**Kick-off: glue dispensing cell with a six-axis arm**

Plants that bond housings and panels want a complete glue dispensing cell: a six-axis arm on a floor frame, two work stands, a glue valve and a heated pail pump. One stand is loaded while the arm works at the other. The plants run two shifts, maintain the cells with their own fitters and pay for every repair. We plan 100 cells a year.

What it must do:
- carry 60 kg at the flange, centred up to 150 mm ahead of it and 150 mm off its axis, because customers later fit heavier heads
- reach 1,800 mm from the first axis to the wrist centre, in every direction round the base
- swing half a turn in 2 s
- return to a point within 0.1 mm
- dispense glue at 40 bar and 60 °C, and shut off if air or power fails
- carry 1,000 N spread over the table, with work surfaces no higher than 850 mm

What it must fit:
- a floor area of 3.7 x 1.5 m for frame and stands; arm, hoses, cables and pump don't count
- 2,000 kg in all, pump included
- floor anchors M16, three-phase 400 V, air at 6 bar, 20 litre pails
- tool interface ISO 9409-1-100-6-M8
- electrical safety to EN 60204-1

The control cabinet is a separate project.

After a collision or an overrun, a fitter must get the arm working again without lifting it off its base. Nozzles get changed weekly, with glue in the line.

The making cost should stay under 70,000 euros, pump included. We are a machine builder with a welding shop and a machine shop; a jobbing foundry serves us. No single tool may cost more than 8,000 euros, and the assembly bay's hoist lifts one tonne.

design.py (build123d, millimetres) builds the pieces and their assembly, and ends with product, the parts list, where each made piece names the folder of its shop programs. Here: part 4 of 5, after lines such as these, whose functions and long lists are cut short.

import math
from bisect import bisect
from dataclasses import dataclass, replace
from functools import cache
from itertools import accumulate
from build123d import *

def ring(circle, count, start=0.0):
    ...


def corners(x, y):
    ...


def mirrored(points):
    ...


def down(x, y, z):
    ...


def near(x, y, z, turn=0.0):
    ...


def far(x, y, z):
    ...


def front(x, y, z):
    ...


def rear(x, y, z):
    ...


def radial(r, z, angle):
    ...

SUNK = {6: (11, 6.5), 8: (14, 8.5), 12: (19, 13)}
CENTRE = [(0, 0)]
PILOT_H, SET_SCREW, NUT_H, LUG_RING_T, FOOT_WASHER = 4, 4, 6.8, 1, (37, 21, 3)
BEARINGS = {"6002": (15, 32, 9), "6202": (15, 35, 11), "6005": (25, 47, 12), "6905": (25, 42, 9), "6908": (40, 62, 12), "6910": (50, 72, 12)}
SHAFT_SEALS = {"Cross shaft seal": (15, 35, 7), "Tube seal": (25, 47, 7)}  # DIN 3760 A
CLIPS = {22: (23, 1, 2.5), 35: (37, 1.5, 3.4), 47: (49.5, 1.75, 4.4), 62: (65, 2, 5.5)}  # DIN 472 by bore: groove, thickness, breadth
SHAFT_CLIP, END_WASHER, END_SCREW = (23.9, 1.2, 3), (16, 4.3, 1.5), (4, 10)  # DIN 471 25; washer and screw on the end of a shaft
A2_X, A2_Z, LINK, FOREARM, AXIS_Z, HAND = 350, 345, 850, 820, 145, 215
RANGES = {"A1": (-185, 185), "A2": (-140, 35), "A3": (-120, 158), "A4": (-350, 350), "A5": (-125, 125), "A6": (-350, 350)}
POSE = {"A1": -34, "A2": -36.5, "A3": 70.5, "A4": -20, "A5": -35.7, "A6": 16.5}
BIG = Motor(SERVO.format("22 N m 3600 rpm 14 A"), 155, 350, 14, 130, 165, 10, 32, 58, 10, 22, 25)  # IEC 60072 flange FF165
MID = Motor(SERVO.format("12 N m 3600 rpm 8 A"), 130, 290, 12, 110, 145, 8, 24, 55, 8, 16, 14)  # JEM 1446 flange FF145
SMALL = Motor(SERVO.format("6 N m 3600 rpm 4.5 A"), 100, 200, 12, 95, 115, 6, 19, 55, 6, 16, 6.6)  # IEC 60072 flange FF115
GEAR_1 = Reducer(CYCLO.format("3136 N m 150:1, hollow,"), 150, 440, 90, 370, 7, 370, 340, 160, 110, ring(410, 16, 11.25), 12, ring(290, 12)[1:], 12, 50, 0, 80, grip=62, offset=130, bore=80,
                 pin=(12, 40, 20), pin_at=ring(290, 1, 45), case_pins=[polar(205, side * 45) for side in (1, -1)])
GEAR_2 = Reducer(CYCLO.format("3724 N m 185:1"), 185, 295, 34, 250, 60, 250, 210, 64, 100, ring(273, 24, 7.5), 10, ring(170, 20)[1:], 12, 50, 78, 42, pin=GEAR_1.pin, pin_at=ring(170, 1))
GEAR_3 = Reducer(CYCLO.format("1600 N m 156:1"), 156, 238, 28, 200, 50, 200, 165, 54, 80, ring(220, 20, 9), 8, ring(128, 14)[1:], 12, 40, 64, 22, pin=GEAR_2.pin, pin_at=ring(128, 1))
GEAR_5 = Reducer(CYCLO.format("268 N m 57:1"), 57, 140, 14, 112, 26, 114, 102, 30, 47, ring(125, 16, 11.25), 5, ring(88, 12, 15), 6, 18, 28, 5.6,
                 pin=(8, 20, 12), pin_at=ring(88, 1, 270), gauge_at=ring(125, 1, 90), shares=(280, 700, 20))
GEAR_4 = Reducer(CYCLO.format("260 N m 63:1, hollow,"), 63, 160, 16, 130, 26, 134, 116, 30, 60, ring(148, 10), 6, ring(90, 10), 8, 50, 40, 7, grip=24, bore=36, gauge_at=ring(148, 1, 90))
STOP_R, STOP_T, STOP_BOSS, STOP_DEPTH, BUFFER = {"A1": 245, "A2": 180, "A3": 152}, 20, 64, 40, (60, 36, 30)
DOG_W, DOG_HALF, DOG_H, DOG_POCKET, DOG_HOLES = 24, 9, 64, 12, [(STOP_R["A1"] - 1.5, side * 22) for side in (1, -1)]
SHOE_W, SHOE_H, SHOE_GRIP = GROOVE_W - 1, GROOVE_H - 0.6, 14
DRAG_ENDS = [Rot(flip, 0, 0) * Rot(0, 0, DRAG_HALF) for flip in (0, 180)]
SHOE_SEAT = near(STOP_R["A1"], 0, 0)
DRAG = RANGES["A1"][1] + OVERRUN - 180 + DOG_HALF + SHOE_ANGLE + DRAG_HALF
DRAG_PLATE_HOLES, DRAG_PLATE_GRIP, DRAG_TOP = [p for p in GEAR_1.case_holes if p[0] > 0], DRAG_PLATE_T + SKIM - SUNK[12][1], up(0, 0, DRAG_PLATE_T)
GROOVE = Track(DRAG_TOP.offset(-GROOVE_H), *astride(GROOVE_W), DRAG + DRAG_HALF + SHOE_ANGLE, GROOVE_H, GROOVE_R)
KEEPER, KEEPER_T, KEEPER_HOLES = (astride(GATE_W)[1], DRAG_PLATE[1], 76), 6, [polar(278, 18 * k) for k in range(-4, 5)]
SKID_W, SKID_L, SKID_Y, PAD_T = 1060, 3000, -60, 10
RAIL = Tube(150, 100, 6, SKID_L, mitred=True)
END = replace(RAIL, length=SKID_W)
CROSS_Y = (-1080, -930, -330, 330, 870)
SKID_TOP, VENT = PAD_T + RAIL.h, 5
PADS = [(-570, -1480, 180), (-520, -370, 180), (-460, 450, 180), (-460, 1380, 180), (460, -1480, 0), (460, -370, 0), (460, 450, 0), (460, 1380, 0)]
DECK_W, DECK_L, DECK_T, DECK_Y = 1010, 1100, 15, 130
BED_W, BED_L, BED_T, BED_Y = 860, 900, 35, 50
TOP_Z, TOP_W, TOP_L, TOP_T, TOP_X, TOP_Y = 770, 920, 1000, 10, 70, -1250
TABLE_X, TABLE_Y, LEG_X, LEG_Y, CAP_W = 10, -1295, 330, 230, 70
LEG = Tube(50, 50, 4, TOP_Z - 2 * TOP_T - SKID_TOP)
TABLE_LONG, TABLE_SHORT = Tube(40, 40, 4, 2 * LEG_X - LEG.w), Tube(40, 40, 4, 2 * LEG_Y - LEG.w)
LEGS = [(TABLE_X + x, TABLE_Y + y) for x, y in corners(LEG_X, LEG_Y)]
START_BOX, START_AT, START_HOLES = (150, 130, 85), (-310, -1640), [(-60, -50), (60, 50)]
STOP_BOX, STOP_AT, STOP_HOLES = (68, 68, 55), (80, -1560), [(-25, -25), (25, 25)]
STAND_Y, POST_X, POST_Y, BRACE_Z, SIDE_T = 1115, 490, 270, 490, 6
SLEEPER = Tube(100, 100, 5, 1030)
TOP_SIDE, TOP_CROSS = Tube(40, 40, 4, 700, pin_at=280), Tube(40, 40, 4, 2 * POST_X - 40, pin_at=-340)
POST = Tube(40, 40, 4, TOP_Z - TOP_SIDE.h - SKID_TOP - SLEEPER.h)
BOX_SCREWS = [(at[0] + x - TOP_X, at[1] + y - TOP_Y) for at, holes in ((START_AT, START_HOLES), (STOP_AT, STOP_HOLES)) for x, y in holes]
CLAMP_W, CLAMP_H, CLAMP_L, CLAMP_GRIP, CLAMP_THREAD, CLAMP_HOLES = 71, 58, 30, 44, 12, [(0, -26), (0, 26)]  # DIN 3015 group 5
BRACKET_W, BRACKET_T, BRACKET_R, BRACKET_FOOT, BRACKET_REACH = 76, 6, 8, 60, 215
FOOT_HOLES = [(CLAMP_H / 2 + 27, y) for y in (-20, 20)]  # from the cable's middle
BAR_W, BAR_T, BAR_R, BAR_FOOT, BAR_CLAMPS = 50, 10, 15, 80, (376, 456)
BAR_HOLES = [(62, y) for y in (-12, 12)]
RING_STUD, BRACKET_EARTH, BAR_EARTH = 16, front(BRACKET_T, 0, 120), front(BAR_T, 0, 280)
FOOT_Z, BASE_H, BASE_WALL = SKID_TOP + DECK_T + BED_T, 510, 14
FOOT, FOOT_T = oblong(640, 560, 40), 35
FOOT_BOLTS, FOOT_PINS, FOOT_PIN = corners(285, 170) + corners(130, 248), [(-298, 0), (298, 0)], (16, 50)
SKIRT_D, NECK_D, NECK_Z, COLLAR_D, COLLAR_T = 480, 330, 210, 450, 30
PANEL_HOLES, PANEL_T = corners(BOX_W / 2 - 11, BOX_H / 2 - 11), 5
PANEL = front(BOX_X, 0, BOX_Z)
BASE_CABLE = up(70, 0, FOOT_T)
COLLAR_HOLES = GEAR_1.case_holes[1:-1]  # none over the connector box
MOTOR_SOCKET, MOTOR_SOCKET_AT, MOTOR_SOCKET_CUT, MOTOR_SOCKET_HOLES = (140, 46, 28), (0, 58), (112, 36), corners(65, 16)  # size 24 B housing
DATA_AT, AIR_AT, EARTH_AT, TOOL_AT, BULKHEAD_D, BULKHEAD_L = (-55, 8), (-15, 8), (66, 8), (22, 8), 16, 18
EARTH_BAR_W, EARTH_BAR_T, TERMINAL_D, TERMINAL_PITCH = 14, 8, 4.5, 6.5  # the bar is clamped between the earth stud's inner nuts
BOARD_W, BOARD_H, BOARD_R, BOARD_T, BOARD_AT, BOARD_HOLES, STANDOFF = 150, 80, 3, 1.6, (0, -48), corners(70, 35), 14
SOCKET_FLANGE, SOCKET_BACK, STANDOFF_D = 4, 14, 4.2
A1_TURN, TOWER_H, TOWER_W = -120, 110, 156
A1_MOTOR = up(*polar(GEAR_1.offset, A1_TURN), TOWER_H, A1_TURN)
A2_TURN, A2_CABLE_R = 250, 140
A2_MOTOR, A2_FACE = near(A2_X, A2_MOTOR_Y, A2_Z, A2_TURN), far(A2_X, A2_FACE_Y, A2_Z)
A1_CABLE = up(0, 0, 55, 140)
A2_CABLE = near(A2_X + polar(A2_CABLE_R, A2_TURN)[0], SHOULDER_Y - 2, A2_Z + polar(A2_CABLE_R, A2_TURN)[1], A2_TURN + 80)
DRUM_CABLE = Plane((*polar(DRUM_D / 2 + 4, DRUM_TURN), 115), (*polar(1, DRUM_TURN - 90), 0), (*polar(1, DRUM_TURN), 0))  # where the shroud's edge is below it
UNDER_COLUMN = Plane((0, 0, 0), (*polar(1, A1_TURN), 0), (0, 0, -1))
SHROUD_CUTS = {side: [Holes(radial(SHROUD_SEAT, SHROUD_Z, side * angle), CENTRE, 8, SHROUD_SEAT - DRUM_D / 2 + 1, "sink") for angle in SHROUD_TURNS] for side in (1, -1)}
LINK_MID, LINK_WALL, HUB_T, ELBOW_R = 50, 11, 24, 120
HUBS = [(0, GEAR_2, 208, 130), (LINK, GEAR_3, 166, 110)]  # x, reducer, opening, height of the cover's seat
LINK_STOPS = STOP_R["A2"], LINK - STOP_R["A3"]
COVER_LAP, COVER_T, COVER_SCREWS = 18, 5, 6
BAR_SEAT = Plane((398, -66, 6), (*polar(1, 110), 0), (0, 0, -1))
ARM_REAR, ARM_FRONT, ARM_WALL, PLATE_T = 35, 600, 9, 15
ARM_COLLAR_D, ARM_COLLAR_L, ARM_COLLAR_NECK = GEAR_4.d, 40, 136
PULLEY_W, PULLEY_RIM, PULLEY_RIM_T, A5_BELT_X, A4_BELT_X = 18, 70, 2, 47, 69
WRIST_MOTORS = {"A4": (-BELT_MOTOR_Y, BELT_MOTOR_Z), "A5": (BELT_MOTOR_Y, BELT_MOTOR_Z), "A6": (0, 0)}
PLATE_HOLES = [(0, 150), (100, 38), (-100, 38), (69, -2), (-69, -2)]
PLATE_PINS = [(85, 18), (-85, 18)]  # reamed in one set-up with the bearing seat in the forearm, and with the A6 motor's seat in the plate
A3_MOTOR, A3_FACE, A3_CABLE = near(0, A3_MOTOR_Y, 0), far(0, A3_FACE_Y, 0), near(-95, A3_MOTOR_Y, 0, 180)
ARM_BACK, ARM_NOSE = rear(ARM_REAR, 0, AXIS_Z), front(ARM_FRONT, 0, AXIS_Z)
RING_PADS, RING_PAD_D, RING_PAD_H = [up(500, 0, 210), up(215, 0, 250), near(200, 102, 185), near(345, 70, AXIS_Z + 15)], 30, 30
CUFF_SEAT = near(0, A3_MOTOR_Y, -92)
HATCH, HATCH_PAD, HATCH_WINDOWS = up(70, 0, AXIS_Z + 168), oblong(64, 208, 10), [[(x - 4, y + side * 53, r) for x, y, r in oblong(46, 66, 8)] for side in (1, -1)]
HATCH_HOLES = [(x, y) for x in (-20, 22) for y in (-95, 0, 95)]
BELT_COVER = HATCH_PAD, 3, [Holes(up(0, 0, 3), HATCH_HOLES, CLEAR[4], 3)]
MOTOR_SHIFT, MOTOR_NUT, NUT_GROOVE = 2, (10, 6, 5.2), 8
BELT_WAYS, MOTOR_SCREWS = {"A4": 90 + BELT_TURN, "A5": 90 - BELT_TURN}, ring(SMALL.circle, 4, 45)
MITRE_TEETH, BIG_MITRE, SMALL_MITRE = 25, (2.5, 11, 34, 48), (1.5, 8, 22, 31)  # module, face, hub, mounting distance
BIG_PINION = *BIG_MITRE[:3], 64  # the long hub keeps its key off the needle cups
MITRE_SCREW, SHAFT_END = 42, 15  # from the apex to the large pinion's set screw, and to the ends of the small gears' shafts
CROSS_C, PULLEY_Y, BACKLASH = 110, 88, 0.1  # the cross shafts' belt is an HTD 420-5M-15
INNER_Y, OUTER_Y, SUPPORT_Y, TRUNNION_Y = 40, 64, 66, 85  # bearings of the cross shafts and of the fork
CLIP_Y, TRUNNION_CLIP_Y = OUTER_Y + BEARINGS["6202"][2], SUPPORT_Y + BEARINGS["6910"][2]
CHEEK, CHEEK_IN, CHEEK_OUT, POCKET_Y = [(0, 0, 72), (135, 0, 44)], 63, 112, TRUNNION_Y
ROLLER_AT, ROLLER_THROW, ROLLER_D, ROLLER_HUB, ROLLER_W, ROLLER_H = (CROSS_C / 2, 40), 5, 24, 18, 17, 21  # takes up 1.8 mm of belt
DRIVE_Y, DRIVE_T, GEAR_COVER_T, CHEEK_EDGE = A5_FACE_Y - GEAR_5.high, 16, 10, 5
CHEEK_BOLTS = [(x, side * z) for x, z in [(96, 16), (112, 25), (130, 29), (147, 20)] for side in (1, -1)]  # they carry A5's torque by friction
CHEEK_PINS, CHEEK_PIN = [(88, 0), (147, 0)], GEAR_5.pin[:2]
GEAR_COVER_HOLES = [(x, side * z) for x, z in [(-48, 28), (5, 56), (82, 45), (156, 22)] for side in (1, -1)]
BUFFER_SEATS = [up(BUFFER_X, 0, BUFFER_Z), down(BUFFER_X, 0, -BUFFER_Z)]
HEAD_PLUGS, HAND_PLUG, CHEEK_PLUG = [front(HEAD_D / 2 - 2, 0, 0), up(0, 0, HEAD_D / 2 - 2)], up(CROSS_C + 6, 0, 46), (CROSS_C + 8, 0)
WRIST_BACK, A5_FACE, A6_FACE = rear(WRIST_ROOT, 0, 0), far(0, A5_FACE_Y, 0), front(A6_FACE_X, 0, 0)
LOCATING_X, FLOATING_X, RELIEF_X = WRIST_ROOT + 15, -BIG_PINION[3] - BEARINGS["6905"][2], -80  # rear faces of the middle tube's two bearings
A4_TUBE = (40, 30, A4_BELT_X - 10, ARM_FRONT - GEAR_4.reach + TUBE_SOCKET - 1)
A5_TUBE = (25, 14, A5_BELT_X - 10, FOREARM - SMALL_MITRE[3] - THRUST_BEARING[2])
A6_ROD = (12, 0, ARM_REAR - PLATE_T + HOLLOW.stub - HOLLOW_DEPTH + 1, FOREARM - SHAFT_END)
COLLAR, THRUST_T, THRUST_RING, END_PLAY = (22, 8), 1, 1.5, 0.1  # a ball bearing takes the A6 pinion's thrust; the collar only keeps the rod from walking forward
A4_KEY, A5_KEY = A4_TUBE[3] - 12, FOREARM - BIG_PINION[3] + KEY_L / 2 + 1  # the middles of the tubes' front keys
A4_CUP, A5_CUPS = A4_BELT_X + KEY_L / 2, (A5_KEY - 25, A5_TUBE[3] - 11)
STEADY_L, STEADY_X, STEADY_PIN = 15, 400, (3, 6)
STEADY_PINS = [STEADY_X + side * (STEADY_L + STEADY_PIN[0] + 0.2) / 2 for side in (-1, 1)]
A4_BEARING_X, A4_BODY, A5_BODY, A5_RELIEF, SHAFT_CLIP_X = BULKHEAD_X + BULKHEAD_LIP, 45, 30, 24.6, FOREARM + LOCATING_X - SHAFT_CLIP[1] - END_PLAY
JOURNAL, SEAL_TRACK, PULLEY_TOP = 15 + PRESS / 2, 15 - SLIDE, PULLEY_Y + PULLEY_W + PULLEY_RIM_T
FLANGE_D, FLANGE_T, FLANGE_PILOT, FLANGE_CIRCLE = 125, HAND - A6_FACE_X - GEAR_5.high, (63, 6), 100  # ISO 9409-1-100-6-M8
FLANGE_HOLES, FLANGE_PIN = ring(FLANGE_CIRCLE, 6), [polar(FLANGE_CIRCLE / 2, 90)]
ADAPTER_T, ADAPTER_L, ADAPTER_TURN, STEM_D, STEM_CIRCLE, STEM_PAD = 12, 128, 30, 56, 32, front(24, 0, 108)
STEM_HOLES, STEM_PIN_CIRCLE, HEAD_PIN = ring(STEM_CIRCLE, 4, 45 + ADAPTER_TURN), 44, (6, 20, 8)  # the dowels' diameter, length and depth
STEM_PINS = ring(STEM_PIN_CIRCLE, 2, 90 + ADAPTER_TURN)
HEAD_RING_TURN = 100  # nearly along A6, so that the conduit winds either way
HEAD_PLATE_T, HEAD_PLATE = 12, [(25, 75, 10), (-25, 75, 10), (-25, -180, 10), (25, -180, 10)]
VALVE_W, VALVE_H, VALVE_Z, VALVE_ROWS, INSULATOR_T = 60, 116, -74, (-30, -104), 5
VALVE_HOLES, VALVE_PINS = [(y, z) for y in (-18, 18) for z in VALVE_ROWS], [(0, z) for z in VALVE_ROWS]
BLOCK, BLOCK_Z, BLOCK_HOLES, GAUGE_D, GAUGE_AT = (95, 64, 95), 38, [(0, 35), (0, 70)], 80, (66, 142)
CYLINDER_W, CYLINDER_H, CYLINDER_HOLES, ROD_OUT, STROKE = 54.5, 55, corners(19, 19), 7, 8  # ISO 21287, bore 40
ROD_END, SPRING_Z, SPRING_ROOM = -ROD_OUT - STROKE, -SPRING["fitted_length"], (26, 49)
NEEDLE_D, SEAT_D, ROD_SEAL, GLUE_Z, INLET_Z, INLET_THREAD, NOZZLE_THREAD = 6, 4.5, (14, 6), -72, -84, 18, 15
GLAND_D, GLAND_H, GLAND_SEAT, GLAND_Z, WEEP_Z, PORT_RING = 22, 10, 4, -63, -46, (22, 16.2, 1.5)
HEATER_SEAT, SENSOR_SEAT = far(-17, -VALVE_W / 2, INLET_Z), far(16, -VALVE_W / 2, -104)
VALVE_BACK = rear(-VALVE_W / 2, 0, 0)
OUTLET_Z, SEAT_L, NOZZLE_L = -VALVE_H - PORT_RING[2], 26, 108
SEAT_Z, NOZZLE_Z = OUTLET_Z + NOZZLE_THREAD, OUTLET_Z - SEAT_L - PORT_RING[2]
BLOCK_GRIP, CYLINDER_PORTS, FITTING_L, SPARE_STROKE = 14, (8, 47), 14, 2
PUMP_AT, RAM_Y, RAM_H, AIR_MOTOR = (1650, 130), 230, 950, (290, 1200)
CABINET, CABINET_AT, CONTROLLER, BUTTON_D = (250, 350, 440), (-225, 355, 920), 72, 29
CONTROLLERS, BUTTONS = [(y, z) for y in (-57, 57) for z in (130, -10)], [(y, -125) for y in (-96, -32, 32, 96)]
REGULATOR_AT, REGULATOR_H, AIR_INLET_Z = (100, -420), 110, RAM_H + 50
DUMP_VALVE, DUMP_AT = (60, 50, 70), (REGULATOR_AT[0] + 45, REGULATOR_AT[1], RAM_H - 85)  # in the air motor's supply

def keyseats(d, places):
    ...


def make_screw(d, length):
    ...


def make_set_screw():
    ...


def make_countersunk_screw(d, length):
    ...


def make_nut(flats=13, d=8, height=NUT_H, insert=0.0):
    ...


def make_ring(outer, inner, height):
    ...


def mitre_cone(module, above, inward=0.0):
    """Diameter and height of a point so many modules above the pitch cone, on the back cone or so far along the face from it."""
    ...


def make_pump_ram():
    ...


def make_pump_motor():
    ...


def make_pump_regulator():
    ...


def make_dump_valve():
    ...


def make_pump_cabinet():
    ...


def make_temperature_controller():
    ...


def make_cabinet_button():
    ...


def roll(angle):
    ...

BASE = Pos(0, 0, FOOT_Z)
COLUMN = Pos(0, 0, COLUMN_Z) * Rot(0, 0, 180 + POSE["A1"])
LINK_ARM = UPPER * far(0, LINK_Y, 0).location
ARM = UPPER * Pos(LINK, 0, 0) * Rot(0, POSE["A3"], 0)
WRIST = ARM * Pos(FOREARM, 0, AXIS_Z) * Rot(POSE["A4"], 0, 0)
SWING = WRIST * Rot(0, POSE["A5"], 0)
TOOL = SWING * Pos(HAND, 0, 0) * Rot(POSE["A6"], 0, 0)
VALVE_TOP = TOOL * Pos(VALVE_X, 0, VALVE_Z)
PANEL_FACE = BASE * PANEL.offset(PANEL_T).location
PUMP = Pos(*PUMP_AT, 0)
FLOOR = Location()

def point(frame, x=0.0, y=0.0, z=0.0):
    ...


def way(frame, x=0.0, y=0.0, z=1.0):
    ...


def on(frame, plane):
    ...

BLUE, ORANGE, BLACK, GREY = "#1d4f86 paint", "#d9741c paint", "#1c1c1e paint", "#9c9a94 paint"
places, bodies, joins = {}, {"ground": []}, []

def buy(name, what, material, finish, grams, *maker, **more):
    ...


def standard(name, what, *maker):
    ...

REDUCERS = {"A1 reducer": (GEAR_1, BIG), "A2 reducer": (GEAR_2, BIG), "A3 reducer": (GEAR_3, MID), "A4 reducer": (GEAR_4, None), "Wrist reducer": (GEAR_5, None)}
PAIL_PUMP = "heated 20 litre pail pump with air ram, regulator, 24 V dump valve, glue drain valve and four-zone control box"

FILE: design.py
for label, make, finish, grams in (("Pump ram", make_pump_ram, GREY, 105000), ("Pump motor", make_pump_motor, BLACK, 50000), ("Pump regulator", make_pump_regulator, "blackened steel", 6000),
                                   ("Pump cabinet", make_pump_cabinet, "#c4c5bf paint", 18000), ("Temperature controller", make_temperature_controller, "black plastic", 200),
                                   ("Cabinet button", make_cabinet_button, "black plastic", 50), ("Dump valve", make_dump_valve, BLACK, 600)):
    buy(label, PAIL_PUMP, "steel", finish, grams, make)
for label, size in (("Table screw", (8, 20)), ("Shroud screw", (8, 80)), ("Keeper screw", (5, 16))):
    standard(label, "ISO10642 M{}x{}".format(*size), make_countersunk_screw, *size)
standard("Nut", "ISO4032 M8", make_nut)
standard("Motor nut", "ISO4032 M6", make_nut, *MOTOR_NUT)
standard("Lock nut", "ISO7040 M8", make_nut, 13, 8, NUT_H, 2.4)
standard("Set screw", f"ISO4026 M{SET_SCREW}x{SET_SCREW}", make_set_screw)
standard("Foot washer", "ISO7089 M20", make_ring, *FOOT_WASHER)
standard("Standoff", f"STANDOFF M3x{STANDOFF}", make_ring, STANDOFF_D, 3, STANDOFF)


# The motor plate sits on two round dowels, so their holes are held to a close position in both pieces, and are measured on every piece.
DOWEL_POSITION = 0.025


def close_dowels(face, points, depth=5):
    """The datums are the joint face and the first hole."""
    holes = [point(face.location, x, y, -depth) for x, y in points]
    beside = point(face.location, points[0][0] + GEAR_5.pin[0], points[0][1])
    return {"datums": [beside, holes[0]], "features": [{"at": at, "size": "H7", "position": DOWEL_POSITION} for at in holes]}


tolerances = {"Forearm": close_dowels(ARM_BACK, PLATE_PINS), "Motor plate": close_dowels(down(0, 0, 0), mirrored(PLATE_PINS))}


# ================================================================ assembly, step by step
def place(name, body, *frames):
    """Sets copies of a piece on a body and gives their names."""
    known = places.setdefault(name, [])
    copies = [f"{name}-{len(known) + k + 1}" for k in range(len(frames))]
    known.extend(frames)
    bodies.setdefault(body, []).extend(copies)
    return copies


def join(how, these, those):
    joins.extend([a, b, how] for a in these for b in those)


def pair(how, these, those):
    joins.extend([a, b, how] for a, b in zip(these, those))


def put(copies, frame=FLOOR, travel=0.0):
    """The copies come in along the frame's z, from that far above (or below, if negative)."""
    return {"put": copies, "from": way(frame, 0, 0, math.copysign(1, travel)), "travel": abs(travel)} if travel else {"put": copies}


def led(copies, frame, *moves):
    return {"put": copies, "path": [way(frame, *move) for move in moves]}


def aside(name, steps, frame, travel):
    """Builds a group on the bench and puts it in."""
    benches.append({"group": name, "steps": steps})
    return put([f"@{name}"], frame, travel)


def screws(d, length, body, frame, points, z=0.0):
    """Socket screws whose heads bear at height z of the frame. Those of the arm are grade 12.9, and are set with thread locker."""
    standard(f"Screw M{d}x{length}", f"ISO4762 M{d}x{length}", make_screw, d, length)
    return put(place(f"Screw M{d}x{length}", body, *[frame * Pos(x, y, z) for x, y in points]), frame, length + 2)


def from_the_side(step, frame, points):
    """Screws behind a collar come in radially, one by one."""
    return [led([copy], frame, (0, 0, step["travel"]), (x, y, 0)) for copy, (x, y) in zip(step["put"], points)]


def motor(label, body, rotor, frame, clock=0.0):
    return [copy for part in ("case", "stator", "brake", "resolver") for copy in place(f"{label} {part}", body, frame)] + place(f"{label} rotor", rotor, frame * roll(clock))


def reducer(label, frame, case, carrier, shaft, turned_by=0.0, clock=0.0):
    """The frame is the case's; the carrier and the input shaft stand turned in it."""
    return place(f"{label} case", case, frame) + place(f"{label} carrier", carrier, frame * roll(turned_by)) + place(f"{label} input", shaft, frame * roll(clock) * Pos(REDUCERS[label][0].offset, 0))


def bearing(label, frame, outer_body, shaft, inner_body):
    rings = place(f"Bearing {label} outer ring", outer_body, frame) + place(f"Bearing {label} inner ring", inner_body, frame)
    join("press", rings[1:], shaft)
    return rings


def where(copy):
    """A copy's body and frame."""
    name, number = copy.rsplit("-", 1)
    return next(body for body, copies in bodies.items() if copy in copies), places[name][int(number) - 1]


def set_screw(hub, shaft, z=0.0, angle=180):
    body, frame = where(hub[0])
    seat = on(frame, radial(shaft / 2 + SET_SCREW, z, angle))
    return put(place("Set screw", body, seat), seat, 35)

def end_screw(body, face, *way_out, length=END_SCREW[1]):
    """A washer and a screw hold a hub on the end of its shaft."""
    return [led(place("End washer", body, face), face, *(way_out or [(0, 0, 130)])), screws(END_SCREW[0], length, body, face, CENTRE, END_WASHER[2]) | {"travel": 130}]


def hub_dowel(name, gear, unit):
    """Pressed into the carrier, with its x pointing away from the axis."""
    (body, frame), (x, y) = where(unit[1]), gear.pin_at[0]
    pin = place(name, body, frame * Pos(x, y, gear.high - gear.pin[2]) * roll(math.degrees(math.atan2(y, x))))
    join("press", pin, unit[1:2])
    return put(pin, frame, gear.pin[1])


def stop_pin(body, link, face):
    pin, buffer = place("Stop pin", body, face), place("Buffer", body, face)
    join("press", pin, link)
    join("press", buffer, pin)
    return aside(f"stop {len(places['Stop pin'])}", [put(pin), put(buffer, face, -80)], face, 60)


def grease_plug(body, seat):
    return put(place("Grease plug", body, seat), seat, 30)


def circlip(bore, body, housing, shoulder, travel):
    clip = place(f"Circlip {bore}", body, shoulder * Pos(0, 0, 0.05))
    join("snap", clip, housing)
    return put(clip, shoulder, travel)


def shaft_seal(name, body, housing, shoulder, travel):
    """Goes over a fitting sleeve, lip toward the grease, and is pressed home on the circlip."""
    _, bore, width = SHAFT_SEALS[name]
    seal = place(name, body, shoulder * Pos(0, 0, CLIPS[bore][1] + 0.05 + width) * FLIP)
    join("press", seal, housing)
    return put(seal, shoulder, travel)


def key(body, frame, d, z):
    seat = on(frame, keyseats(d, [z])[0].plane)
    copy = place("Key", body, seat)
    return put(copy, seat, 5)


def clamped(body, cable, clamp="Cable clamp", way_out=((0, 0, 700),)):
    """A bracket on the face, and the clamp that holds a cable along the frame's z."""
    foot, leg = cable * Pos(CLAMP_H / 2, 0, 0), on(cable, Plane((CLAMP_H / 2, 0, BRACKET_REACH), (0, 0, 1), (-1, 0, 0)))
    bracket = place("Cable bracket", body, foot)
    steps = [put(bracket), put(place(clamp, body, leg), leg, 30), screws(6, 60, body, leg * FLIP, CLAMP_HOLES, BRACKET_T)]
    return [led(aside(f"holder {len(places['Cable bracket'])}", steps, cable, 0)["put"], cable, *way_out), screws(8, 20, body, cable, FOOT_HOLES, BRACKET_T)]


FLIP, UPRIGHT, ACROSS = Rot(180, 0, 0), Rot(0, -90, 0), roll(90)
benches, order = [], []

# skid: MAG fillet welds throughout
# The base is levelled on the robot plate with shims, which are left out
mid = PAD_T + RAIL.h / 2
rails = place("Skid rail", "ground", *[Pos(side * (SKID_W - RAIL.w) / 2, SKID_Y, mid) * roll(side * 90) for side in (-1, 1)])
ends = place("Skid end", "ground", *[Pos(0, SKID_Y + side * (SKID_L - END.w) / 2, mid) * roll(90 + side * 90) for side in (-1, 1)])
members = place("Cross member", "ground", *[Pos(0, y, mid) for y in CROSS_Y])
pads = place("Anchor pad", "ground", *[Pos(x, y, 0) * roll(angle) for x, y, angle in PADS])
deck = place("Deck plate", "ground", Pos(0, DECK_Y, SKID_TOP))
bed = place("Robot plate", "ground", Pos(0, BED_Y, SKID_TOP + DECK_T))
join("weld", ends + members + deck, rails)
join("weld", pads[:4], rails[:1])
join("weld", pads[4:], rails[1:])
join("weld", bed, deck)
order += [put(rails), put(ends, FLOOR, 150), put(members[:1], FLOOR, 150), put(members[1:], FLOOR, 150), put(pads, FLOOR, -50), put(deck, FLOOR, 100), put(bed, FLOOR, 100)]

# table
legs = place("Table leg", "ground", *[Pos(x, y, SKID_TOP + LEG.length / 2) * UPRIGHT for x, y in LEGS])
caps = place("Leg cap", "ground", *[Pos(x, y, SKID_TOP + LEG.length) for x, y in LEGS])
low = Pos(TABLE_X, TABLE_Y, SKID_TOP + TABLE_LONG.h / 2)
long_rails = place("Long table rail", "ground", *[low * Pos(0, side * LEG_Y) * Rot(90, 0, 0) for side in (1, -1)])
short_rails = place("Short table rail", "ground", *[low * Pos(side * LEG_X, 0) * ACROSS for side in (1, -1)])
pair("weld", legs, [members[0]] * 2 + [ends[0]] * 2)
pair("weld", legs, caps)
pair("weld", legs, [long_rails[0]] * 2 + [long_rails[1]] * 2)
pair("weld", legs, short_rails + short_rails[::-1])
START, STOP = Pos(*START_AT, TOP_Z), Pos(*STOP_AT, TOP_Z)
order += [put(legs, FLOOR, 100), put(long_rails + short_rails, FLOOR, 700), put(caps, FLOOR, 50)]

# fixture stand
stand, shelf = Pos(0, STAND_Y, 0), SKID_TOP + SLEEPER.h
sleepers = place("Sleeper", "ground", *[stand * Pos(0, y, shelf - SLEEPER.h / 2) for y in (POST_Y, 0, -POST_Y)])
sides = place("Sleeper plate", "ground", on(stand, front(SLEEPER.length / 2, 0, shelf - SLEEPER.h / 2)), on(stand, rear(-SLEEPER.length / 2, 0, shelf - SLEEPER.h / 2)))
posts = place("Stand post", "ground", *[stand * Pos(x, y, shelf + POST.length / 2) * UPRIGHT for x, y in corners(POST_X, POST_Y)])
long_braces = place("Long brace", "ground", *[stand * Pos(0, side * POST_Y, BRACE_Z) for side in (1, -1)])
short_braces = place("Short brace", "ground", *[stand * Pos(side * POST_X, 0, BRACE_Z) * ACROSS for side in (1, -1)])
overhang = TOP_SIDE.length / 2 - POST_Y - POST.w / 2
top_sides = place("Stand side rail", "ground", *[stand * Pos(side * POST_X, overhang, TOP_Z - TOP_SIDE.h / 2) * ACROSS for side in (1, -1)])
top_crosses = place("Stand cross rail", "ground", *[stand * Pos(0, side * POST_Y, TOP_Z - TOP_CROSS.h / 2) for side in (1, -1)])
pins = place("Locating pin", "ground", *[places[name][1] * Pos(t.pin_at, 0, t.h / 2) for name, t in (("Stand side rail", TOP_SIDE), ("Stand cross rail", TOP_CROSS))])
plugs = place("Tube plug", "ground", *[on(rail, face) for rail in places["Stand side rail"] for face in (front(TOP_SIDE.length / 2, 0, 0), rear(-TOP_SIDE.length / 2, 0, 0))])
pair("press", plugs, [rail for rail in top_sides for _ in range(2)])
pin_nuts = place("Lock nut", "ground", *[frame * Pos(0, 0, -TOP_SIDE.h) * FLIP for frame in places["Locating pin"]])
join("weld", sleepers, rails + sides)
for these in ([sleepers[0]] * 2 + [sleepers[2]] * 2, [long_braces[0]] * 2 + [long_braces[1]] * 2, short_braces + short_braces[::-1], top_sides + top_sides[::-1]):
    pair("weld", posts, these)
join("weld", top_crosses, top_sides)
order += [put(sleepers, FLOOR, 100), put(sides, FLOOR, 150), put(posts, FLOOR, 100), put(long_braces + short_braces, FLOOR, 300), put(top_sides, FLOOR, 100), put(top_crosses, FLOOR, 100), put(pins, FLOOR, 60),
          put(pin_nuts, FLOOR, -30), led(plugs[::2], FLOOR, (0, 30, 0)), led(plugs[1::2], FLOOR, (0, -30, 0)),
          put(place("Table plate", "ground", Pos(TOP_X, TOP_Y, TOP_Z - TOP_T)), FLOOR, 100), put(place("Table screw", "ground", *[Pos(x, y, TOP_Z) for x, y in LEGS]), FLOOR, 30),
          put(place("Start box", "ground", START) + place("Emergency stop", "ground", STOP) + place("Stop button", "ground", STOP * Pos(0, 0, STOP_BOX[2])), FLOOR, 50),
          screws(4, 16, "ground", Pos(TOP_X, TOP_Y, TOP_Z) * FLIP, mirrored(BOX_SCREWS), TOP_T)]

# base and connector panel
dowels = [place(name, "ground", BASE * Pos(x, y, -BED_T))[0] for name, (x, y) in zip(("Foot dowel", "Flattened dowel"), FOOT_PINS)]
join("press", dowels, bed)
order += [put(dowels, FLOOR, 50), put(place("Base", "ground", BASE), FLOOR, 200), put(place("Foot washer", "ground", *[BASE * Pos(x, y, FOOT_T) for x, y in FOOT_BOLTS]), FLOOR, 30),
          screws(20, 65, "ground", BASE, FOOT_BOLTS, FOOT_T + FOOT_WASHER[2]), *clamped("ground", on(BASE, BASE_CABLE), way_out=[(0, 0, 30), (-50, 0, 0), (0, 0, 700)])]
BOARD = PANEL_FACE * Pos(*BOARD_AT, -STANDOFF) * FLIP * roll(180)
STUD, EARTH_BAR = PANEL_FACE * Pos(*EARTH_AT, -PANEL_T / 2), PANEL_FACE * Pos(*EARTH_AT, -PANEL_T - NUT_H)
panel = place("Connector panel", "ground", on(BASE, PANEL))
standoffs = place("Standoff", "ground", *[BOARD * Pos(x, y, -STANDOFF) for x, y in BOARD_HOLES])
join("press", standoffs, panel)
shut_base = [aside("panel", [
    put(panel), put(standoffs, BOARD, 20), put(place("Motor socket", "ground", PANEL_FACE * Pos(*MOTOR_SOCKET_AT)), PANEL_FACE, 30),
    screws(4, 10, "ground", PANEL_FACE * Pos(*MOTOR_SOCKET_AT), MOTOR_SOCKET_HOLES, SOCKET_FLANGE),
    put(place("Data socket", "ground", PANEL_FACE * Pos(*DATA_AT), PANEL_FACE * Pos(*TOOL_AT)) + place("Air union", "ground", PANEL_FACE * Pos(*AIR_AT)), PANEL_FACE, 30),
    put(place("Earth stud", "ground", STUD), STUD, 40),  # two nuts clamp a ring terminal outside, and two the earth bar inside
    *[put(place("Nut", "ground", side * Pos(0, 0, PANEL_T / 2)), side, 30) for side in (STUD, STUD * FLIP)], put(place("Earth bar", "ground", EARTH_BAR), STUD, -30),
    *[put(place("Nut", "ground", side * Pos(0, 0, PANEL_T / 2 + NUT_H + between)), side, 30) for side, between in ((STUD, LUG_RING_T), (STUD * FLIP, EARTH_BAR_T))],
    put(place("Resolver board", "ground", BOARD), BOARD, 30), screws(3, 8, "ground", BOARD, BOARD_HOLES, BOARD_T)], PANEL_FACE, 100), screws(6, 16, "ground", PANEL_FACE, PANEL_HOLES)]

# A1: the reducer's case stands on the base, its carrier turns with the column and the motor
A1_GEAR = BASE * Pos(0, 0, BASE_H)
a1_clock = 180 + POSE["A1"] + A1_TURN
a1_gear = reducer("A1 reducer", A1_GEAR, "ground", "column", "A1 rotor", a1_clock, a1_clock)
column, DOG_SEAT = place("Column", "column", COLUMN), on(COLUMN, down(0, 0, DOG_POCKET))
DRAG_SEAT = A1_GEAR * Pos(0, 0, GEAR_1.flange)
DRAG_FACE, DRAG_AT = on(DRAG_SEAT, DRAG_TOP), on(DRAG_SEAT, GROOVE.plane.offset(SHOE_H / 2))
fit_shoes = [put(place("Drag buffer", "drag stop", DRAG_AT))]
for shoe in (DRAG_AT * end for end in DRAG_ENDS):
    fit_shoes += [put(place("Drag shoe", "drag stop", shoe), on(shoe, SHOE_SEAT), 20), screws(6, 30, "drag stop", on(shoe, SHOE_SEAT), CENTRE, SHOE_GRIP) | {"travel": 45}]
drag = aside("A1 stop", [put(place("Drag plate", "ground", DRAG_SEAT)), aside("shod buffer", fit_shoes, FLOOR, 60), put(place("Drag keeper", "ground", DRAG_FACE), FLOOR, 20),  # the groove is greased
                         put(place("Keeper screw", "ground", *[DRAG_FACE * Pos(x, y, KEEPER_T) for x, y in KEEPER_HOLES]), FLOOR, 20)], FLOOR, 100)
drag_dowels = place("Pull dowel", "ground", *[DRAG_SEAT * Pos(x, y, -GEAR_1.pin[2]) for x, y in GEAR_1.case_pins])
join("press", drag_dowels, a1_gear[:1])
order += [aside("turret", [
    put(column), put(place("Stop dog", "column", DOG_SEAT), DOG_SEAT, 30), screws(12, 70, "column", DOG_SEAT, DOG_HOLES, DOG_H - SUNK[12][1]) | {"travel": 90},
    aside("A1 gear", [put(a1_gear), drag, put(drag_dowels, FLOOR, 90), screws(12, 70, "ground", DRAG_SEAT, DRAG_PLATE_HOLES, DRAG_PLATE_GRIP) | {"travel": 90},
                      hub_dowel("Hub dowel", GEAR_1, a1_gear)], FLOOR, -350),
    screws(12, 80, "column", on(COLUMN, UNDER_COLUMN), GEAR_1.hub_holes, GEAR_1.grip) | {"travel": 200}], FLOOR, 400),
    *from_the_side(screws(12, 55, "ground", A1_GEAR * FLIP, COLLAR_HOLES, COLLAR_T), A1_GEAR * FLIP, COLLAR_HOLES)]
MOTOR_AT = {"A1": on(COLUMN, A1_MOTOR) * FLIP * roll(180), "A2": on(COLUMN, A2_MOTOR) * FLIP * roll(90), "A3": on(ARM, A3_MOTOR) * FLIP * roll(-90),
            **{axis: on(ARM, front(ARM_REAR - PLATE_T, y, AXIS_Z + z)) * roll(-90) for axis, (y, z) in WRIST_MOTORS.items()}}
motors = {"A1": motor("Main motor", "column", "A1 rotor", MOTOR_AT["A1"], 180)}
order += [*clamped("column", on(COLUMN, A1_CABLE)), put(motors["A1"], FLOOR, 400), screws(10, 30, "column", on(COLUMN, A1_MOTOR), ring(BIG.circle, 4, 45), BIG.flange)]

# A2
A2_GEAR, DRUM = on(COLUMN, A2_FACE), on(COLUMN, DRUM_CABLE)
a2_gear = reducer("A2 reducer", A2_GEAR, "column", "link arm", "A2 rotor", -POSE["A2"], A2_TURN + 90)
motors["A2"] = motor("Main motor", "column", "A2 rotor", MOTOR_AT["A2"])
link_arm = place("Link arm", "link arm", LINK_ARM)
order += [put(place("Drum clamp", "column", DRUM), DRUM, 80), screws(6, 60, "column", DRUM, CLAMP_HOLES, CLAMP_GRIP) | {"travel": 80},
          put(a2_gear, A2_GEAR, 150), put(place("A2 stop ring", "column", A2_GEAR * Pos(0, 0, GEAR_2.flange)), A2_GEAR, 60),
          screws(10, 70, "column", A2_GEAR, GEAR_2.case_holes, GEAR_2.flange + STOP_T), hub_dowel("Hub dowel", GEAR_2, a2_gear),
          put(motors["A2"], MOTOR_AT["A2"], -250), screws(10, 30, "column", on(COLUMN, A2_MOTOR), ring(BIG.circle, 4, 45), BIG.flange), *clamped("column", on(COLUMN, A2_CABLE), "Conduit clamp"),
          aside("link", [put(link_arm), *[stop_pin("link arm", link_arm, on(LINK_ARM, down(x, 0, 0))) for x in LINK_STOPS]], LINK_ARM, 150),
          screws(12, 45, "link arm", LINK_ARM, GEAR_2.hub_holes, HUB_T) | {"travel": 160}]

# A3
A3_GEAR = on(ARM, A3_FACE)
forearm = place("Forearm", "forearm", ARM)
a3_gear = reducer("A3 reducer", A3_GEAR, "forearm", "link arm", "A3 rotor", POSE["A3"], -90)
motors["A3"] = motor("Elbow motor", "forearm", "A3 rotor", MOTOR_AT["A3"])
order += [aside("elbow", [put(forearm), put(a3_gear, A3_GEAR, 120), put(place("A3 stop ring", "forearm", A3_GEAR * Pos(0, 0, GEAR_3.flange)), A3_GEAR, 60),
                          screws(8, 65, "forearm", A3_GEAR, GEAR_3.case_holes, GEAR_3.flange + STOP_T), hub_dowel("Hub dowel", GEAR_3, a3_gear),
                          put(motors["A3"], MOTOR_AT["A3"], -300), screws(8, 25, "forearm", on(ARM, A3_MOTOR), ring(MID.circle, 4, 45), MID.flange)], A3_GEAR, -100),
          screws(12, 45, "link arm", LINK_ARM * Pos(LINK, 0), GEAR_3.hub_holes, HUB_T) | {"travel": 140}]
for name, (x, _, opening, top) in zip(("Shoulder cover", "Elbow cover"), HUBS):
    seat = LINK_ARM * Pos(x, 0, top)
    order += [put(place(name, "link arm", seat), seat, 30), screws(5, 16, "link arm", seat, ring(opening + COVER_LAP, COVER_SCREWS), COVER_T)]

# wrist: the A5 tube with the A6 rod in it
# Lip seals shut the gear chambers at both cross shafts and round the A5 tube. They bear 0.2 bar at these speeds, and warming makes 0.14, so the wrist needs no breather.
# The reducers' flanges and the drive cheek are set with liquid sealant, which isn't drawn
wrist_body, housing = place("Wrist body", "wrist", WRIST), place("Swing housing", "hand", SWING)
ALONG, CROSS_1, CROSS_2 = on(WRIST, front(0, 0, 0)), on(SWING, near(0, 0, 0)), on(SWING, near(CROSS_C, 0, 0))
LINE = on(ARM, front(0, 0, AXIS_Z))  # z runs along A4, from the elbow
a4_clock, a5_clock, a6_clock = 18, -18, POSE["A4"] + POSE["A5"]  # the tubes' set screws face their windows
A4_LINE, A5_LINE, A6_LINE = LINE * roll(a4_clock), LINE * roll(a5_clock), LINE * roll(a6_clock)
a5_tube, a6_rod = place("A5 tube", "A5 shaft", A5_LINE), place("A6 rod", "A6 shaft", A6_LINE)
a5_pinion = place("Large mitre pinion", "A5 shaft", A5_LINE * Pos(0, 0, FOREARM) * FLIP)
a6_pinion = place("Small mitre gear", "A6 shaft", A6_LINE * Pos(0, 0, FOREARM) * FLIP)
cups = [place(f"Needle bearing {label}", "A5 shaft", LINE * Pos(0, 0, z))[0] for label, z in zip(("HK1214-RS", "HK1210"), A5_CUPS)]
PIN_SEATS = [on(A5_LINE, radial(A5_RELIEF / 2 - STEADY_PIN[1], z, 0)) for z in STEADY_PINS]
steady, steady_pins = place("Steady bush", "A5 shaft", LINE * Pos(0, 0, STEADY_X - STEADY_L / 2)), place("Bush pin", "A5 shaft", *PIN_SEATS)
thrust = place("Thrust bearing seat ring", "A5 shaft", LINE * Pos(0, 0, A5_TUBE[3])) + place("Thrust bearing shaft ring", "A6 shaft", LINE * Pos(0, 0, A5_TUBE[3] + THRUST_RING))
BEHIND = A6_LINE * Pos(0, 0, A5_TUBE[2] - THRUST_T - END_PLAY)
collar = place("Shaft collar", "A6 shaft", BEHIND * Pos(0, 0, -COLLAR[1]))
join("press", cups + steady_pins, a5_tube)
shaft_clip = place("Shaft circlip", "A5 shaft", LINE * Pos(0, 0, SHAFT_CLIP_X + END_PLAY / 2))
join("snap", shaft_clip, a5_tube)
shafts = aside("inner shafts", [
    put(a5_tube), put(steady_pins[1:], PIN_SEATS[1], 10), put(steady, LINE, -STEADY_X), put(steady_pins[:1], PIN_SEATS[0], 10), put(cups[:1], LINE, 50), put(cups[1:], LINE, 20),
    put(bearing("6005", ALONG * Pos(0, 0, LOCATING_X), "wrist", a5_tube, "A5 shaft"), LINE, -FOREARM), put(shaft_clip, LINE, -FOREARM),
    put(bearing("6905", ALONG * Pos(0, 0, FLOATING_X), "wrist", a5_tube, "A5 shaft"), LINE, 50), key("A5 shaft", A5_LINE, A5_TUBE[0], A5_KEY),
    put(a6_rod, LINE, FOREARM), put(thrust, LINE, 30)], LINE, -220)


def toe(mitre, size=SMALL_MITRE):
    """The face at a mitre gear's small end."""
    return where(mitre[0])[1] * Pos(0, 0, mitre_cone(size[0], -1.5, size[1])[1]) * FLIP


def cross_shaft(body, frame, case, carrier, pulley_at):
    """A cross shaft with its bearings, circlip and seal, which is drawn into its mitre gear by its end thread. Gives the gear, the steps that fit the shaft, its pulley."""
    shaft, mitre, pulley = place("Cross shaft", body, frame), place("Small mitre gear", body, frame), place("Wrist pulley", body, frame * Pos(0, 0, PULLEY_Y + PULLEY_W / 2) * pulley_at)
    steps = [put(shaft), put(bearing("6002", frame * Pos(0, 0, INNER_Y), carrier, shaft, body), frame, -40), put(bearing("6202", frame * Pos(0, 0, OUTER_Y), carrier, shaft, body), frame, 50)]
    join("press", mitre + pulley, shaft)
    fit = [aside(body, steps, frame, 120), circlip(BEARINGS["6202"][1], carrier, case, frame * Pos(0, 0, CLIP_Y), 50),
           shaft_seal("Cross shaft seal", carrier, case, frame * Pos(0, 0, CLIP_Y), 50), *end_screw(body, toe(mitre))]
    return mitre, fit, pulley, [put(pulley, frame, 40), *end_screw(body, frame * Pos(0, 0, PULLEY_TOP))]


# A5: the reducer's case is in the wrist body, its carrier drives the far cheek
A5_GEAR, A6_GEAR, A4_GEAR = on(WRIST, A5_FACE), on(SWING, A6_FACE), on(ARM, ARM_NOSE)
wheel_clock = a5_clock - POSE["A4"] - 180
a5_gear = reducer("Wrist reducer", A5_GEAR, "wrist", "hand", "A5 input", -POSE["A5"], wheel_clock)
a5_wheel = place("Large mitre wheel", "A5 input", on(WRIST, far(0, 0, 0)) * roll(wheel_clock))
a6_gear = reducer("Wrist reducer", A6_GEAR, "hand", "flange", "A6 input", POSE["A6"], 180)
a6_wheel = place("Small mitre gear", "A6 input", on(SWING, front(CROSS_C, 0, 0)) * roll(180))
a4_gear = reducer("A4 reducer", A4_GEAR, "forearm", "wrist", "A4 shaft", POSE["A4"], a4_clock)
pair("press", a5_wheel + a6_wheel + a6_pinion, a5_gear[2:] + a6_gear[2:] + a6_rod)
mitre_1, fit_1, pulley_1, fit_pulley_1 = cross_shaft("first cross shaft", CROSS_1, wrist_body, "wrist", Pos(0, 0, PULLEY_RIM_T) * FLIP)
mitre_2, fit_2, pulley_2, fit_pulley_2 = cross_shaft("second cross shaft", CROSS_2, housing, "hand", Pos())
wrist_belt = place("Wrist belt", "hand", CROSS_1 * Pos(CROSS_C / 2, 0, (PULLEY_Y + PULLEY_TOP) / 2))
CHEEK_SEAT, COVER_SEAT, FLANGE = on(SWING, far(0, DRIVE_Y, 0)), on(SWING, near(0, CHEEK_OUT, 0)), on(TOOL, front(-FLANGE_T, 0, 0))
ROLLER = CROSS_1 * Pos(ROLLER_AT[0], ROLLER_AT[1] + ROLLER_THROW, POCKET_Y)
cheek_pins = place("Dowel", "hand", *[CHEEK_SEAT * Pos(x, y, -12) for x, y in CHEEK_PINS])
join("press", cheek_pins, housing)
a5_dowel, a6_dowel = [hub_dowel("Dowel", GEAR_5, unit) for unit in (a5_gear, a6_gear)]  # pressed on the bench, with an anvil behind the carrier
hand = aside("hand", [
    put(housing), put(mitre_2, A6_GEAR, 100), *fit_2,
    aside("A6 drive", [put(a6_gear), a6_dowel, put(a6_wheel, A6_GEAR, -30), *end_screw("A6 input", toe(a6_wheel))], A6_GEAR, 80),
    screws(5, 25, "hand", A6_GEAR, GEAR_5.case_holes, GEAR_5.flange), put(cheek_pins, CHEEK_SEAT, 20), grease_plug("hand", on(SWING, HAND_PLUG))], CROSS_1, 250)
a4_tube, a4_cup = place("A4 tube", "A4 shaft", A4_LINE), place("Needle bearing HK2512", "A4 shaft", LINE * Pos(0, 0, A4_CUP))
join("press", a4_cup, a4_tube)
flange = place("Tool flange", "flange", FLANGE)
trunnion_clip = place("Trunnion circlip", "wrist", CROSS_1 * Pos(0, 0, TRUNNION_CLIP_Y + END_PLAY / 2))  # holds the fork bearing's inner ring; the outer ring floats
join("snap", trunnion_clip, wrist_body)
order += [aside("wrist", [
    put(wrist_body), shafts, circlip(BEARINGS["6005"][1], "wrist", wrist_body, ALONG * Pos(0, 0, LOCATING_X) * FLIP, FOREARM),
    shaft_seal("Tube seal", "wrist", wrist_body, ALONG * Pos(0, 0, LOCATING_X) * FLIP, FOREARM),
    led(a5_pinion, WRIST, (BIG_PINION[3] - SHAFT_END + 1, 0, 0), (0, -130, 0)), set_screw(a5_pinion, A5_TUBE[0], MITRE_SCREW) | {"travel": 80},  # through the open seat of the A5 reducer
    led(a6_pinion, WRIST, (20, 0, 0), (0, -130, 0)), *end_screw("A6 shaft", toe(a6_pinion) * roll(-POSE["A5"]), (0, 0, 10), (-130, 0, 0)),  # through the A5 reducer's seat as well
    put(place("Thrust washer", "A6 shaft", BEHIND), LINE, -60), put(collar, LINE, -60), set_screw(collar, A6_ROD[0], COLLAR[1] / 2),
    led(mitre_1, WRIST, (14, 0, 0), (0, -130, 0)), *fit_1,
    aside("A5 drive", [put(a5_gear), a5_dowel, put(a5_wheel, A5_GEAR, -30), *end_screw("A5 input", toe(a5_wheel, BIG_MITRE), length=16)], A5_GEAR, 80),
    screws(5, 25, "wrist", A5_GEAR, GEAR_5.case_holes, GEAR_5.flange), *[grease_plug("wrist", on(WRIST, seat)) for seat in HEAD_PLUGS],
    *[put(place("Wrist buffer", "wrist", on(WRIST, seat)), on(WRIST, seat), 20) for seat in BUFFER_SEATS],
    put(a4_gear, LINE, -FOREARM), screws(8, 40, "wrist", on(WRIST, WRIST_BACK), GEAR_4.hub_holes, GEAR_4.grip) | {"travel": 90},
    hand, put(bearing("6910", CROSS_1 * Pos(0, 0, SUPPORT_Y), "hand", wrist_body, "wrist"), CROSS_1, 60), put(trunnion_clip, CROSS_1, 50),
    put(place("Drive cheek", "hand", CHEEK_SEAT), CHEEK_SEAT, 30), screws(6, 20, "hand", CHEEK_SEAT, GEAR_5.hub_holes, DRIVE_T - SUNK[6][1]) | {"travel": 30},
    screws(8, 25, "hand", CHEEK_SEAT, CHEEK_BOLTS, DRIVE_T - SUNK[8][1]) | {"travel": 40}, grease_plug("hand", CHEEK_SEAT * Pos(*CHEEK_PLUG, DRIVE_T)),
    *fit_pulley_1, put(wrist_belt, CROSS_1, 40), *fit_pulley_2,
    put(place("Tensioner hub", "hand", ROLLER) + place("Tensioner roller", "hand", ROLLER * Pos(0, 0, ROLLER_H - ROLLER_W)), CROSS_1, 40),
    screws(5, 30, "hand", ROLLER, [(0, -ROLLER_THROW)], ROLLER_H) | {"travel": 45},
    put(place("Gear cover", "hand", COVER_SEAT), COVER_SEAT, 20), screws(5, 20, "hand", COVER_SEAT, GEAR_COVER_HOLES, GEAR_COVER_T),
    put(flange, FLANGE, 20), screws(6, 20, "flange", FLANGE, GEAR_5.hub_holes, FLANGE_T - SUNK[6][1]) | {"travel": 30},
    aside("outer shaft", [put(a4_tube), put(a4_cup, LINE, -40), key("A4 shaft", A4_LINE, A4_TUBE[0], A4_KEY)], LINE, -ARM_FRONT),
    key("A5 shaft", A5_LINE, A5_TUBE[0], A5_BELT_X)], LINE, 700),
    *from_the_side(screws(6, 55, "forearm", A4_GEAR * FLIP, GEAR_4.case_holes, ARM_COLLAR_L), A4_GEAR * FLIP, GEAR_4.case_holes)]

# belts and wrist motors, from behind; the belts are hooked over the motors' pulleys through the windows, and the motors are then drawn outward
order += [put(bearing("6908", LINE * Pos(0, 0, A4_BEARING_X), "forearm", a4_tube, "A4 shaft"), LINE, -120),
          circlip(BEARINGS["6908"][1], "forearm", forearm, LINE * Pos(0, 0, A4_BEARING_X) * FLIP, 120),
          led(key("A4 shaft", A4_LINE, A4_TUBE[0], A4_BELT_X)["put"], A4_LINE, (5, 0, 0), (0, 0, -100))]
BACK = on(ARM, ARM_BACK)
pulleys, belts, fit_motors = {}, {}, [put(place("Motor plate", "forearm", BACK))]

for axis, x, shaft, line in (("A4", A4_BELT_X, A4_TUBE[0], A4_LINE), ("A5", A5_BELT_X, A5_TUBE[0], A5_LINE)):
    y, z = WRIST_MOTORS[axis]
    motors[axis] = motor("Wrist motor", "forearm", f"{axis} rotor", MOTOR_AT[axis])
    pulleys[axis] = place("Motor pulley", f"{axis} rotor", MOTOR_AT[axis] * Pos(0, 0, x - ARM_REAR + PLATE_T) * FLIP) + place(f"{axis} pulley", f"{axis} shaft", line * Pos(0, 0, x))
    belts[axis] = place("Toothed belt", "forearm", LINE * Pos(y / 2, z / 2, x) * roll(BELT_WAYS[axis]))
    nuts = place("Motor nut", "forearm", *[LINE * Pos(y + u, z + v, ARM_REAR - NUT_GROOVE) * roll(BELT_WAYS[axis]) for u, v in MOTOR_SCREWS])
    order += [put(pulleys[axis][1:], LINE, -120), set_screw(pulleys[axis][1:], shaft, angle=90) | {"travel": 180}, put(belts[axis], LINE, -120)]
    fit_motors += [put(motors[axis], LINE, -80), put(nuts, LINE, 20), screws(6, 25, "forearm", MOTOR_AT[axis] * FLIP, MOTOR_SCREWS, SMALL.flange),
                   put(pulleys[axis][:1], LINE, 60), set_screw(pulleys[axis][:1], SMALL.shaft, angle=90)]
motors["A6"] = motor("Flange motor", "forearm", "A6 shaft", MOTOR_AT["A6"], a6_clock + 90)
plate_pins = place("Dowel", "forearm", *[BACK * Pos(x, y, -GEAR_5.pin[2]) for x, y in PLATE_PINS])
join("press", plate_pins, forearm)
order += [put(plate_pins, BACK, 20), aside("wrist motors", fit_motors, BACK, 80), screws(8, 30, "forearm", BACK, PLATE_HOLES, PLATE_T),
          put(motors["A6"], LINE, -120), screws(6, 25, "forearm", MOTOR_AT["A6"] * FLIP, MOTOR_SCREWS, SMALL.flange),
          put(place("Belt cover", "forearm", on(ARM, HATCH)), ARM, 20), screws(4, 10, "forearm", on(ARM, HATCH), HATCH_HOLES, BELT_COVER[1])]

# holders of harness and hoses
BAR, CUFF = on(LINK_ARM, BAR_SEAT), on(ARM, CUFF_SEAT)
BAR_GRIPS = [on(BAR, rear(0, 0, z)) for z in BAR_CLAMPS]
HEAD_ADAPTER = on(TOOL, front(0, 0, 0)) * Rot(0, 0, ADAPTER_TURN)
RINGS = [*(on(ARM, seat) for seat in RING_PADS), on(HEAD_ADAPTER, STEM_PAD) * Rot(0, 0, HEAD_RING_TURN)]
order += [*clamped("forearm", on(ARM, A3_CABLE), "Conduit clamp"), put(place("Hose arm", "link arm", BAR), BAR, 50), screws(8, 25, "link arm", BAR, BAR_HOLES, BAR_T),
          put(place("Conduit clamp", "link arm", BAR_GRIPS[0]) + place("Hose clamp", "link arm", BAR_GRIPS[1]), BAR_GRIPS[0], 30),
          *[screws(6, 65, "link arm", seat * FLIP, CLAMP_HOLES, BAR_T) for seat in BAR_GRIPS],
          *[put(place("Hose ring", "forearm", seat), seat, 30) for seat in RINGS[:-2]], put(place("Guide ring", "forearm", RINGS[-2]), RINGS[-2], 30), put(place("Cuff ring", "forearm", CUFF), CUFF, 30)]
EARTHS = {"column": ("Cable bracket-2", on(places["Cable bracket"][1], BRACKET_EARTH)), "link arm": ("Hose arm-1", on(BAR, BAR_EARTH)), "forearm": ("Cable bracket-4", on(places["Cable bracket"][3], BRACKET_EARTH))}
order += [screws(6, 8, link, seat, CENTRE, LUG_RING_T) for link, (_, seat) in EARTHS.items()]

# dispensing head
FACE, HEAD_SEAT = on(TOOL, front(0, 0, 0)), on(TOOL, front(ADAPTER_L, 0, 0))
SOLENOID, ELBOW = TOOL * Pos(ADAPTER_L + HEAD_PLATE_T, 0, BLOCK_Z), VALVE_TOP * Pos(VALVE_W / 2 + PORT_RING[2], 0, INLET_Z)
tool_pin = place("Dowel", "flange", FACE * Pos(*FLANGE_PIN[0], -12))
join("press", tool_pin, flange)
valve_body = place("Valve body", "flange", VALVE_TOP)
SEAL, OUTLET, SPOUT, BEHIND_VALVE = VALVE_TOP * Pos(0, 0, GLAND_Z), VALVE_TOP * Pos(0, 0, OUTLET_Z), VALVE_TOP * Pos(0, 0, NOZZLE_Z), on(VALVE_TOP, VALVE_BACK)
needle_seal, adapter = place("Needle seal", "flange", SEAL * FLIP), place("Head adapter", "flange", HEAD_ADAPTER)
stem_pins, valve_pins = [place("Head dowel", "flange", *[face * Pos(x, y, -HEAD_PIN[2]) for x, y in points]) for face, points in ((HEAD_SEAT, STEM_PINS), (BEHIND_VALVE, VALVE_PINS))]
join("press", needle_seal + valve_pins, valve_body)
join("press", stem_pins, adapter)
cylinder = place("Air cylinder", "flange", VALVE_TOP) + place("Piston", "needle", VALVE_TOP)
PROBES = {"Valve heater": on(VALVE_TOP, HEATER_SEAT), "Valve sensor": on(VALVE_TOP, SENSOR_SEAT)}
order += [put(tool_pin, FACE, 20), put(adapter, FACE, 30), screws(8, 25, "flange", FACE, FLANGE_HOLES, ADAPTER_T), put(place("Head ring", "flange", RINGS[-1]), RINGS[-1], 30),
          put(stem_pins, FACE, 20), put(place("Head plate", "flange", HEAD_SEAT), FACE, 30), screws(6, 20, "flange", HEAD_SEAT, STEM_HOLES, HEAD_PLATE_T - SUNK[6][1]) | {"travel": 30},
          aside("head", [
              put(valve_body), put(needle_seal, TOOL, 80), put(place("Valve gland", "flange", SEAL), TOOL, 80),
              circlip(GLAND_D, "flange", valve_body, SEAL * Pos(0, 0, GLAND_H + END_PLAY), 60),
              put(place("Port ring", "flange", OUTLET), TOOL, -10), put(place("Valve seat", "flange", OUTLET), TOOL, -30),
              put(place("Port ring", "flange", SPOUT), TOOL, -10), put(place("Nozzle", "flange", SPOUT), TOOL, -30),
              put(place("Port ring", "flange", on(VALVE_TOP, front(VALVE_W / 2, 0, INLET_Z))), FACE, 10), put(place("Inlet elbow", "flange", ELBOW), FACE, 30),
              aside("actuator", [put(cylinder), put(place("Valve spring", "flange", VALVE_TOP * Pos(0, 0, SPRING_Z)), TOOL, -30), put(place("Valve needle", "needle", VALVE_TOP), TOOL, -50)], TOOL, 120),
              screws(5, 65, "flange", VALVE_TOP, CYLINDER_HOLES, CYLINDER_H), *[put(place(name, "flange", seat), seat, 60) for name, seat in PROBES.items()],
              put(valve_pins, BEHIND_VALVE, 20), put(place("Valve insulator", "flange", BEHIND_VALVE), BEHIND_VALVE, 20)], FACE, 60),
          screws(6, 30, "flange", BEHIND_VALVE, VALVE_HOLES, HEAD_PLATE_T + INSULATOR_T),
          put(place("Solenoid block", "flange", SOLENOID), FACE, 60), screws(6, 25, "flange", HEAD_SEAT, BLOCK_HOLES, HEAD_PLATE_T + BLOCK_GRIP) | {"travel": 120}]

# the shroud's halves go on from the sides, round the finished arm
for name, side in (("Left shroud", 1), ("Right shroud", -1)):
    order += [led(place(name, "column", COLUMN), COLUMN, (0, side * 320, 0)), *[put(place("Shroud screw", "column", on(COLUMN, c.plane)), on(COLUMN, c.plane), 85) for c in SHROUD_CUTS[side]]]

# the pump stands behind the skid
DOOR = on(PUMP * Pos(*CABINET_AT), rear(-CABINET[0] / 2, 0, 0))
pump = (place("Pump ram", "ground", PUMP) + place("Pump motor", "ground", PUMP) + place("Pump regulator", "ground", PUMP * Pos(*REGULATOR_AT, RAM_H)) + place("Pump cabinet", "ground", PUMP * Pos(*CABINET_AT))
        + place("Temperature controller", "ground", *[DOOR * Pos(*p) for p in CONTROLLERS]) + place("Cabinet button", "ground", *[DOOR * Pos(*p) for p in BUTTONS])
        + place("Dump valve", "ground", PUMP * Pos(*DUMP_AT)))
order += [*shut_base, put(pump, FLOOR, 100)]


# ================================================================ motion
def hinge(name, base, body, frame, axis=(0, 0, 1)):
    joint = {"name": name, "type": "hinge", "on": base, "moves": body, "at": point(frame), "axis": way(frame, *axis)}
    return joint | {"range": [end - POSE[name] for end in RANGES[name]]} if name in RANGES else joint


def geared(follower, driver, ratio, between, **more):
    return {"follows": follower, "drive": driver, "ratio": ratio, "between": between, **more}


joints = [
    hinge("A1", "ground", "column", A1_GEAR), hinge("A2", "column", "link arm", A2_GEAR, (0, 0, -1)), hinge("A3", "link arm", "forearm", A3_GEAR, (0, 0, -1)),
    hinge("A4", "forearm", "wrist", A4_GEAR), hinge("A5", "wrist", "hand", CROSS_1), hinge("A6", "hand", "flange", A6_GEAR),
    *[hinge(f"{axis} rotor", base, f"{axis} rotor", MOTOR_AT[axis]) for axis, base in (("A1", "column"), ("A2", "column"), ("A3", "forearm"), ("A4", "forearm"), ("A5", "forearm"))],
    *[hinge(name, base, name, frame) for name, base, frame in (
        ("A4 shaft", "forearm", A4_GEAR), ("A5 input", "wrist", A5_GEAR), ("A5 shaft", "wrist", ALONG), ("A6 input", "hand", A6_GEAR), ("second cross shaft", "hand", CROSS_2),
        ("first cross shaft", "wrist", CROSS_1), ("A6 shaft", "wrist", ALONG))],
    hinge("drag stop", "ground", "drag stop", DRAG_AT) | {"range": [-DRAG, DRAG]},
    {"name": "valve", "type": "slide", "on": "flange", "moves": "needle", "at": point(VALVE_TOP), "axis": way(TOOL), "range": [0, STROKE]},
]
couples = [
    geared("A1 rotor", "A1", -GEAR_1.ratio, a1_gear[:0:-1], unit=True), geared("A2 rotor", "A2", -GEAR_2.ratio, a2_gear[:0:-1], unit=True),
    geared("A3 rotor", "A3", GEAR_3.ratio, a3_gear[:0:-1], unit=True), geared("A4 shaft", "A4", GEAR_4.ratio, a4_gear[:0:-1], unit=True),
    geared("A5 input", "A5", -GEAR_5.ratio, a5_gear[:0:-1], unit=True), geared("A6 input", "A6", GEAR_5.ratio, a6_gear[:0:-1], unit=True),
    geared("A5 shaft", "A5 input", 1, a5_pinion + a5_wheel), geared("second cross shaft", "A6 input", -1, mitre_2 + a6_wheel),
    {"follows": "first cross shaft", "drive": "second cross shaft", "between": pulley_1 + pulley_2, "belt": wrist_belt[0]}, geared("A6 shaft", "first cross shaft", 1, a6_pinion + mitre_1),
    *[{"follows": f"{axis} rotor", "drive": f"{axis} shaft", "between": pulleys[axis], "belt": belts[axis][0]} for axis in belts],
]
BUFFERS = {"A1": [("Stop dog-1", "Drag shoe-1"), ("Stop dog-1", "Drag shoe-2")], "A2": [("Buffer-1", "A2 stop ring-1")] * 2, "A3": [("Buffer-2", "A3 stop ring-1")] * 2,
           "A5": [("Wrist buffer-1", "Swing housing-1"), ("Wrist buffer-2", "Swing housing-1")]}
